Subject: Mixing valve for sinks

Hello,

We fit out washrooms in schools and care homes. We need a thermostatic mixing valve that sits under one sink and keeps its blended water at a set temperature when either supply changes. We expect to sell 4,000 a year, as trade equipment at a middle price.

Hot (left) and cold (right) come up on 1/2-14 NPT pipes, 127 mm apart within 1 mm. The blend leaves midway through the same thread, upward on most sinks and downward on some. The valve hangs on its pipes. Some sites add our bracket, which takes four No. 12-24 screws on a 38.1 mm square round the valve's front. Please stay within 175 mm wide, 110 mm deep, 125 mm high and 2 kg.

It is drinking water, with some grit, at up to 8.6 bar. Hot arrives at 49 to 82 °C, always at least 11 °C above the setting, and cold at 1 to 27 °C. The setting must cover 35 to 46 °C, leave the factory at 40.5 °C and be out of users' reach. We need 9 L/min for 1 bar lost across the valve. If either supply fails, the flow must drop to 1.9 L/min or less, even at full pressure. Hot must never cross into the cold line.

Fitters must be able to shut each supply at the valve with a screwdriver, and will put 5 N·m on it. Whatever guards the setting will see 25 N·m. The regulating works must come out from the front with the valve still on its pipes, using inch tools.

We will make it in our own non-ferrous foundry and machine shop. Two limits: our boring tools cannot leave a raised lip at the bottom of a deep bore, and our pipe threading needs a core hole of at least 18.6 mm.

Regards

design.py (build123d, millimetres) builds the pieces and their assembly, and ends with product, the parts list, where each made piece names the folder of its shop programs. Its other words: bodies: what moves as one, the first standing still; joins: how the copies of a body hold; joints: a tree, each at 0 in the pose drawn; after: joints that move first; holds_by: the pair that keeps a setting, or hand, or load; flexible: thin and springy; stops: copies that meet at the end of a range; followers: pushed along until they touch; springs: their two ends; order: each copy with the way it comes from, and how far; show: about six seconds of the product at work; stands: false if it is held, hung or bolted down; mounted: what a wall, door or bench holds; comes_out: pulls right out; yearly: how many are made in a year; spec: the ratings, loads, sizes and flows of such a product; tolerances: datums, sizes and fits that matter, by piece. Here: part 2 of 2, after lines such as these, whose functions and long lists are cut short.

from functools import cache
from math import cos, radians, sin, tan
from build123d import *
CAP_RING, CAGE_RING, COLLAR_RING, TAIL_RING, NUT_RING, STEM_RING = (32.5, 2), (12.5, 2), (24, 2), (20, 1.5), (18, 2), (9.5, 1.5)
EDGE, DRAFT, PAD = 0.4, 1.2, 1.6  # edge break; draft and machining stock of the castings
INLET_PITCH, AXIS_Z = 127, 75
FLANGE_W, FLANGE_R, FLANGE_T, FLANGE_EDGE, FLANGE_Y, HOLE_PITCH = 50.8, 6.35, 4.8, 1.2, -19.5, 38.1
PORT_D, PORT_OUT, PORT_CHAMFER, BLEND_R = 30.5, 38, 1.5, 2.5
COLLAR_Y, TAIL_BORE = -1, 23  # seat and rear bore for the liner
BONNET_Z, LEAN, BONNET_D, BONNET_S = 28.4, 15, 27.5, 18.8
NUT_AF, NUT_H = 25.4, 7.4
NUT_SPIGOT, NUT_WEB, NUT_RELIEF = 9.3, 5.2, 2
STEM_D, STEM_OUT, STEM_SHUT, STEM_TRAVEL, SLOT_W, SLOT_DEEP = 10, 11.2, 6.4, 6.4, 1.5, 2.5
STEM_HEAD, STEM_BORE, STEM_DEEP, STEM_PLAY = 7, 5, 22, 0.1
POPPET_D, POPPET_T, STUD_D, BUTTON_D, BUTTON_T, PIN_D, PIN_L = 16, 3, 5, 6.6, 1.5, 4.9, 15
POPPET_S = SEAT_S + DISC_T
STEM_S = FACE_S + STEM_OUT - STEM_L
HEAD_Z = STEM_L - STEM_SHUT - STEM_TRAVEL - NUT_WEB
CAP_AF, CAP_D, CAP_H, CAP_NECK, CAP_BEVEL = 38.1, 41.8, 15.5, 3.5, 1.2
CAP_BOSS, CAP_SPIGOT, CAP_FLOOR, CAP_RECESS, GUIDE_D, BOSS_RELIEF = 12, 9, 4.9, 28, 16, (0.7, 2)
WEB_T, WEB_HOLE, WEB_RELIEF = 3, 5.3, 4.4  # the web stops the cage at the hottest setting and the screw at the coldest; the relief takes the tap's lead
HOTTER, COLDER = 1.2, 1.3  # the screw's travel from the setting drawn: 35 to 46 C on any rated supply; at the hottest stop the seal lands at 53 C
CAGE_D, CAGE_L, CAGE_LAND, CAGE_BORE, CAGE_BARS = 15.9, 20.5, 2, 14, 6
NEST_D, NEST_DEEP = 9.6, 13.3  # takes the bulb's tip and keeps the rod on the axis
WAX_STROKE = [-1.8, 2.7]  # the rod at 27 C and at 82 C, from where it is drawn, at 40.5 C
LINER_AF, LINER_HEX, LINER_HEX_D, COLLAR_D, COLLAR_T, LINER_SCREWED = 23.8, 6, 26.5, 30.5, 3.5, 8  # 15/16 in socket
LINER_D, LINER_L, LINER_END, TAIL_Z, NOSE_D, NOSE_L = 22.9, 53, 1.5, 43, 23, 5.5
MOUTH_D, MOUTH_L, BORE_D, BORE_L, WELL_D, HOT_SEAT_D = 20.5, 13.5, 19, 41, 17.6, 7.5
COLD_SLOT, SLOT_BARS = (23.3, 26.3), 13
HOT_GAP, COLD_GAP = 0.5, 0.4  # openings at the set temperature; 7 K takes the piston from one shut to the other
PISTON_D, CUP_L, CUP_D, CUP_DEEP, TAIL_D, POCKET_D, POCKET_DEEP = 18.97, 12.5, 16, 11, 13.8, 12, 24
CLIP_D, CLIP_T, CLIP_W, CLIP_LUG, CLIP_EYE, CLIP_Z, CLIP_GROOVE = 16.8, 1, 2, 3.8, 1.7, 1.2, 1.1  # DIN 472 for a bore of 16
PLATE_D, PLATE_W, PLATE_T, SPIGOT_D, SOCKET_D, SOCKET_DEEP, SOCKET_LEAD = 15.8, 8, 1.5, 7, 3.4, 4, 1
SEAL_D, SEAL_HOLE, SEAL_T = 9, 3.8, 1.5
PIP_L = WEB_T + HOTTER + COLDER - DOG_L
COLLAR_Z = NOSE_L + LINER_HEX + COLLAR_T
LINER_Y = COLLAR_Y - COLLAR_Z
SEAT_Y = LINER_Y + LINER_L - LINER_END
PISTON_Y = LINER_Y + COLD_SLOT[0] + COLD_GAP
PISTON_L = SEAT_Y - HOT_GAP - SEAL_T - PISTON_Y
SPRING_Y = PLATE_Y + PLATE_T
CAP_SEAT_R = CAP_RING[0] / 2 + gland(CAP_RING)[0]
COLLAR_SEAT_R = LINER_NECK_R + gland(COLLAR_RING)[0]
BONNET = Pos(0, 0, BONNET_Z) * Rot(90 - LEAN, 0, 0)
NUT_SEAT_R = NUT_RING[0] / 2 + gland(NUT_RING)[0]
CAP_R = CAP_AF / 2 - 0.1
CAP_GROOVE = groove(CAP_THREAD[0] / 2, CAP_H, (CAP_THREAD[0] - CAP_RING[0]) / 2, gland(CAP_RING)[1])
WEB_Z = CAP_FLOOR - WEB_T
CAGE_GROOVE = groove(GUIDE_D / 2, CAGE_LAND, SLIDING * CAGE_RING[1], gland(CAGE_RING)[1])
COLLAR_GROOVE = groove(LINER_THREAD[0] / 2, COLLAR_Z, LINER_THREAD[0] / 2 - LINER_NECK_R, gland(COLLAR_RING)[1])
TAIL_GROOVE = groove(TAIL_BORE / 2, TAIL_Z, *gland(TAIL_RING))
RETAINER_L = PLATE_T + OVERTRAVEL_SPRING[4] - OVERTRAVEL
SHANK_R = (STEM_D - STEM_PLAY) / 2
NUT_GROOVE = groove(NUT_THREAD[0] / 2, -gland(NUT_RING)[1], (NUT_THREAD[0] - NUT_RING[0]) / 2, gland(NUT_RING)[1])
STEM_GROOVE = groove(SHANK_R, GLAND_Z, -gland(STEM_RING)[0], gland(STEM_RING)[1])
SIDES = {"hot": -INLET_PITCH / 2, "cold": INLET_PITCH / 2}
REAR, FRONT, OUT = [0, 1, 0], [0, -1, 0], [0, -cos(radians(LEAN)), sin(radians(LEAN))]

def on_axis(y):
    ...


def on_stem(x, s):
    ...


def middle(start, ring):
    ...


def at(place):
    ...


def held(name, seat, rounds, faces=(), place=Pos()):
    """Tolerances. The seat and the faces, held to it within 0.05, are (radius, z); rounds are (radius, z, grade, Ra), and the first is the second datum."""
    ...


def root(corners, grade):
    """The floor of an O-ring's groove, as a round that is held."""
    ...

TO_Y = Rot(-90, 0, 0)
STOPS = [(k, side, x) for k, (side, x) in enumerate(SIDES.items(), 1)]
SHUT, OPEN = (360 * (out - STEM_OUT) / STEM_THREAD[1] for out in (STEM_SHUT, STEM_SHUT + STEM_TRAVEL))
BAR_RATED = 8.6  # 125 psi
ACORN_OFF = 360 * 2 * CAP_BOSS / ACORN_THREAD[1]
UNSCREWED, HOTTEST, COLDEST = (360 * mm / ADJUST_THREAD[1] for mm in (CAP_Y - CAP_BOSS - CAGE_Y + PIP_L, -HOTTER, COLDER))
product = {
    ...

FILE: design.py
    "springs": [
        {"copy": "Return spring-1", "from": ["piston", at(on_axis(PISTON_Y + CUP_L))], "to": ["frame", at(on_axis(SEAT_Y))]},
        {"copy": "Overtravel spring-1", "from": ["retainer", at(on_axis(SPRING_Y))], "to": ["piston", at(on_axis(PISTON_Y + POCKET_DEEP))]},
        *[{"copy": f"Check spring-{k}", "from": [f"{side} poppet", at(on_stem(x, POPPET_S + POPPET_T + PIN_L))], "to": [f"{side} stem", at(on_stem(x, STEM_S + STEM_DEEP))]} for k, side, x in STOPS],
    ],

    "order": [  # threaded pieces are screwed along these moves, and rings are stretched or squeezed on their way
        {"put": ["Body-1"]},
        {"group": "liner", "steps": [{"put": ["Liner-1"]}, {"put": ["Front liner O-ring-1"], "from": REAR, "travel": 45}, {"put": ["Rear liner O-ring-1"], "from": REAR, "travel": 15}]},
        {"put": ["@liner"], "from": FRONT, "travel": 60},
        {"put": ["Return spring-1"], "from": FRONT, "travel": 60},
        {"group": "piston", "steps": [
            {"put": ["Piston-1"]}, {"put": ["Seal-1"], "from": REAR, "travel": 10}, {"put": ["Seal screw-1"], "from": REAR, "travel": 10},
            *[{"put": [copy], "from": FRONT, "travel": 25} for copy in ("Overtravel spring-1", "Spring retainer-1", "Retaining ring-1")]]},
        {"put": ["@piston"], "from": FRONT, "travel": 60},
        {"group": "cage", "steps": [{"put": ["Cage-1"]}, {"put": ["Cage O-ring-1"], "from": FRONT, "travel": 10}, {"put": ["Thermostat-1", "Thermostat rod-1"], "from": REAR, "travel": 15}]},
        {"group": "cap", "steps": [{"put": ["Cap-1"]}, {"put": ["Cap O-ring-1"], "from": REAR, "travel": 15}, {"put": ["Adjusting screw-1"], "from": FRONT, "travel": 20},
                                   {"put": ["@cage"], "from": REAR, "travel": 25}]},
        {"put": ["@cap"], "from": FRONT, "travel": 45},
        {"put": ["Plug-1"], "from": [0, 0, -1], "travel": 15},
        *[step for k, side, x in STOPS for step in (
            {"put": [f"Elbow-{k}"], "from": [x / abs(x), 0, 0], "travel": 15},
            {"put": [f"Stop body-{k}"], "from": [0, 0, -1], "travel": 15},
            {"put": [f"Screen-{k}"], "from": [0, 0, -1], "travel": 20},
            {"group": f"{side} poppet", "steps": [{"put": [f"Poppet-{k}"]}, {"put": [f"Disc-{k}"], "from": [-v for v in OUT], "travel": 10}]},
            {"group": f"{side} bonnet", "steps": [{"put": [f"Stem nut-{k}"]}, *[{"put": [copy], "from": [-v for v in OUT], "travel": 35} for copy in (
                f"Stem O-ring-{k}", f"Nut O-ring-{k}", f"Stem-{k}", f"Check spring-{k}", f"@{side} poppet")]]},
            {"put": [f"@{side} bonnet"], "from": OUT, "travel": 30})],
        {"put": ["Acorn nut-1"], "from": FRONT, "travel": 15},
    ],
    "show": [
        {"move": {"hot stop": SHUT, "cold stop": SHUT}, "seconds": 1},
        {"move": {"hot stop": OPEN, "cold stop": OPEN}, "seconds": 1},
        {"move": {"hot check": 3, "cold check": 3, "cover": ACORN_OFF}, "seconds": 1},
        {"move": {"setting": COLDEST}, "seconds": 0.7},
        {"move": {"wax": WAX_STROKE[1]}, "seconds": 0.5},
        {"move": {"setting": HOTTEST}, "seconds": 0.7},
        {"move": {"setting": 0, "wax": WAX_STROKE[0]}, "seconds": 0.6},
        {"move": {"wax": 0, "cover": 0}, "seconds": 1},
    ],
    "spec": {
        "size": [158, 100, 113], "grams": 1800, "celsius": [1, 82],
        "mates": [[copy, "1/2 NPT"] for copy in ("Body-1", "Stop body-1", "Stop body-2")],
        "loads": [*[{"in": copy, "bar": BAR_RATED} for copy in ("Body-1", "Elbow-1", "Stop body-1")],
                  *[{"joint": joint, "newton_metres": torque} for joint, torque in (("setting", 5), ("hot stop", 5), ("cold stop", 5), ("cover", 25))]],
        # bore: the round hole with the area of a metering gap, which is a slit about 1 wide
        "flows": [{"of": water, "bar": BAR_RATED, "in": [x, 0, 3], "out": [0, 0, AXIS_Z + PORT_OUT - 3], "open": {f"{side} stop": OPEN, f"{side} check": STEM_TRAVEL, "wax": wax}, "shut": shut, "bore": 6}
                  for water, side, x, wax, lost in (("hot water", "hot", SIDES["hot"], WAX_STROKE[0], {"setting": HOTTEST, "wax": HOTTER + HOT_GAP}),
                                                    ("water", "cold", SIDES["cold"], HOT_GAP, {"setting": COLDEST, "wax": WAX_STROKE[0]}))
                  for shut in ({f"{side} stop": SHUT}, {f"{side} stop": OPEN, f"{side} check": STEM_TRAVEL, **lost})],
    },

    "tolerances": {  # the faces set the piston's stroke and the ends of the setting, together within about 0.25
        **held("Body", (COLLAR_D / 2 - EDGE, COLLAR_Y), [(TAIL_BORE / 2, LINER_Y + TAIL_Z, "H8", 1.6), (CAP_SEAT_R, middle(FLANGE_Y, CAP_RING), "H9", 1.6),
                                           (COLLAR_SEAT_R, middle(COLLAR_Y, COLLAR_RING), "H9", 1.6)], [(CAP_R - EDGE, FLANGE_Y)], TO_Y),
        **held("Cap", (CAP_R - EDGE, CAP_H), [(GUIDE_D / 2, 2 * CAP_FLOOR, "H8", 0.8), root(CAP_GROOVE, "h9")], [(GUIDE_D / 2 - 2, CAP_FLOOR), (WEB_HOLE / 2 + EDGE, WEB_Z)]),
        **held("Cage", (CAGE_BORE / 2 + EDGE, CAGE_L), [(CAGE_D / 2, CAGE_L / 3, "h8", 1.6), root(CAGE_GROOVE, "h9"), (CAGE_BORE / 2, CAGE_L - EDGE, "H11", 3.2),
                                             (NEST_D / 2, CAGE_L - NEST_DEEP + 1, "H11", 3.2)], [(CAGE_D / 2 - 2, 0), (1, -PIP_L)]),
        **held("Liner", (COLLAR_D / 2 - EDGE, COLLAR_Z), [(BORE_D / 2, BORE_L - 5, "H5", 0.4), (LINER_D / 2, TAIL_Z - 2, "h8", 1.6), root(TAIL_GROOVE, "h9"), root(COLLAR_GROOVE, "h9")],
               [(HOT_SEAT_D / 2 + EDGE, LINER_L - LINER_END), (BORE_D / 2 + 1, COLD_SLOT[0])], Rot(0, 0, 90)),
        **held("Piston", (PISTON_D / 2 - EDGE, 0), [(PISTON_D / 2, CUP_L / 2, "h5", 0.4), (CUP_D / 2, CUP_L / 2, "H11", 3.2)], [(SEAL_D / 2 - 1, PISTON_L), ((CUP_D + CLIP_D) / 4, CLIP_Z)]),
        **held("Spring retainer", (1, SOCKET_DEEP), [(PLATE_D / 2, PLATE_T / 2, "h11", 3.2)], [(PLATE_D / 2 - 1, 0), (SPIGOT_D / 2 - 1, RETAINER_L)]),
        **held("Stop body", (BONNET_D / 2 - 1, BONNET_S), [(NUT_SEAT_R, BONNET_S - NUT_RING[1] / 2, "H9", 1.6)], place=BONNET),
        **held("Stem nut", (NUT_AF / 2 - 1, 0), [(STEM_D / 2, NUT_H - EDGE, "H8", 1.6), root(STEM_GROOVE, "H9"), root(NUT_GROOVE, "h9")]),
        **held("Stem", (SHANK_R + EDGE, HEAD_Z), [(SHANK_R, HEAD_Z + NUT_WEB, "h8", 0.8), (STEM_BORE / 2, PIN_L / 2, "H11", 3.2)]),
        **held("Poppet", (POPPET_D / 2 - 1, 0), [(PIN_D / 2, PIN_L, "h9", 1.6)]),
    },
    "stands": False,
    "mounted": ["Stop body-1", "Stop body-2"],  # on the supply pipes, not a wall; the outlet pipe holds the body too
}
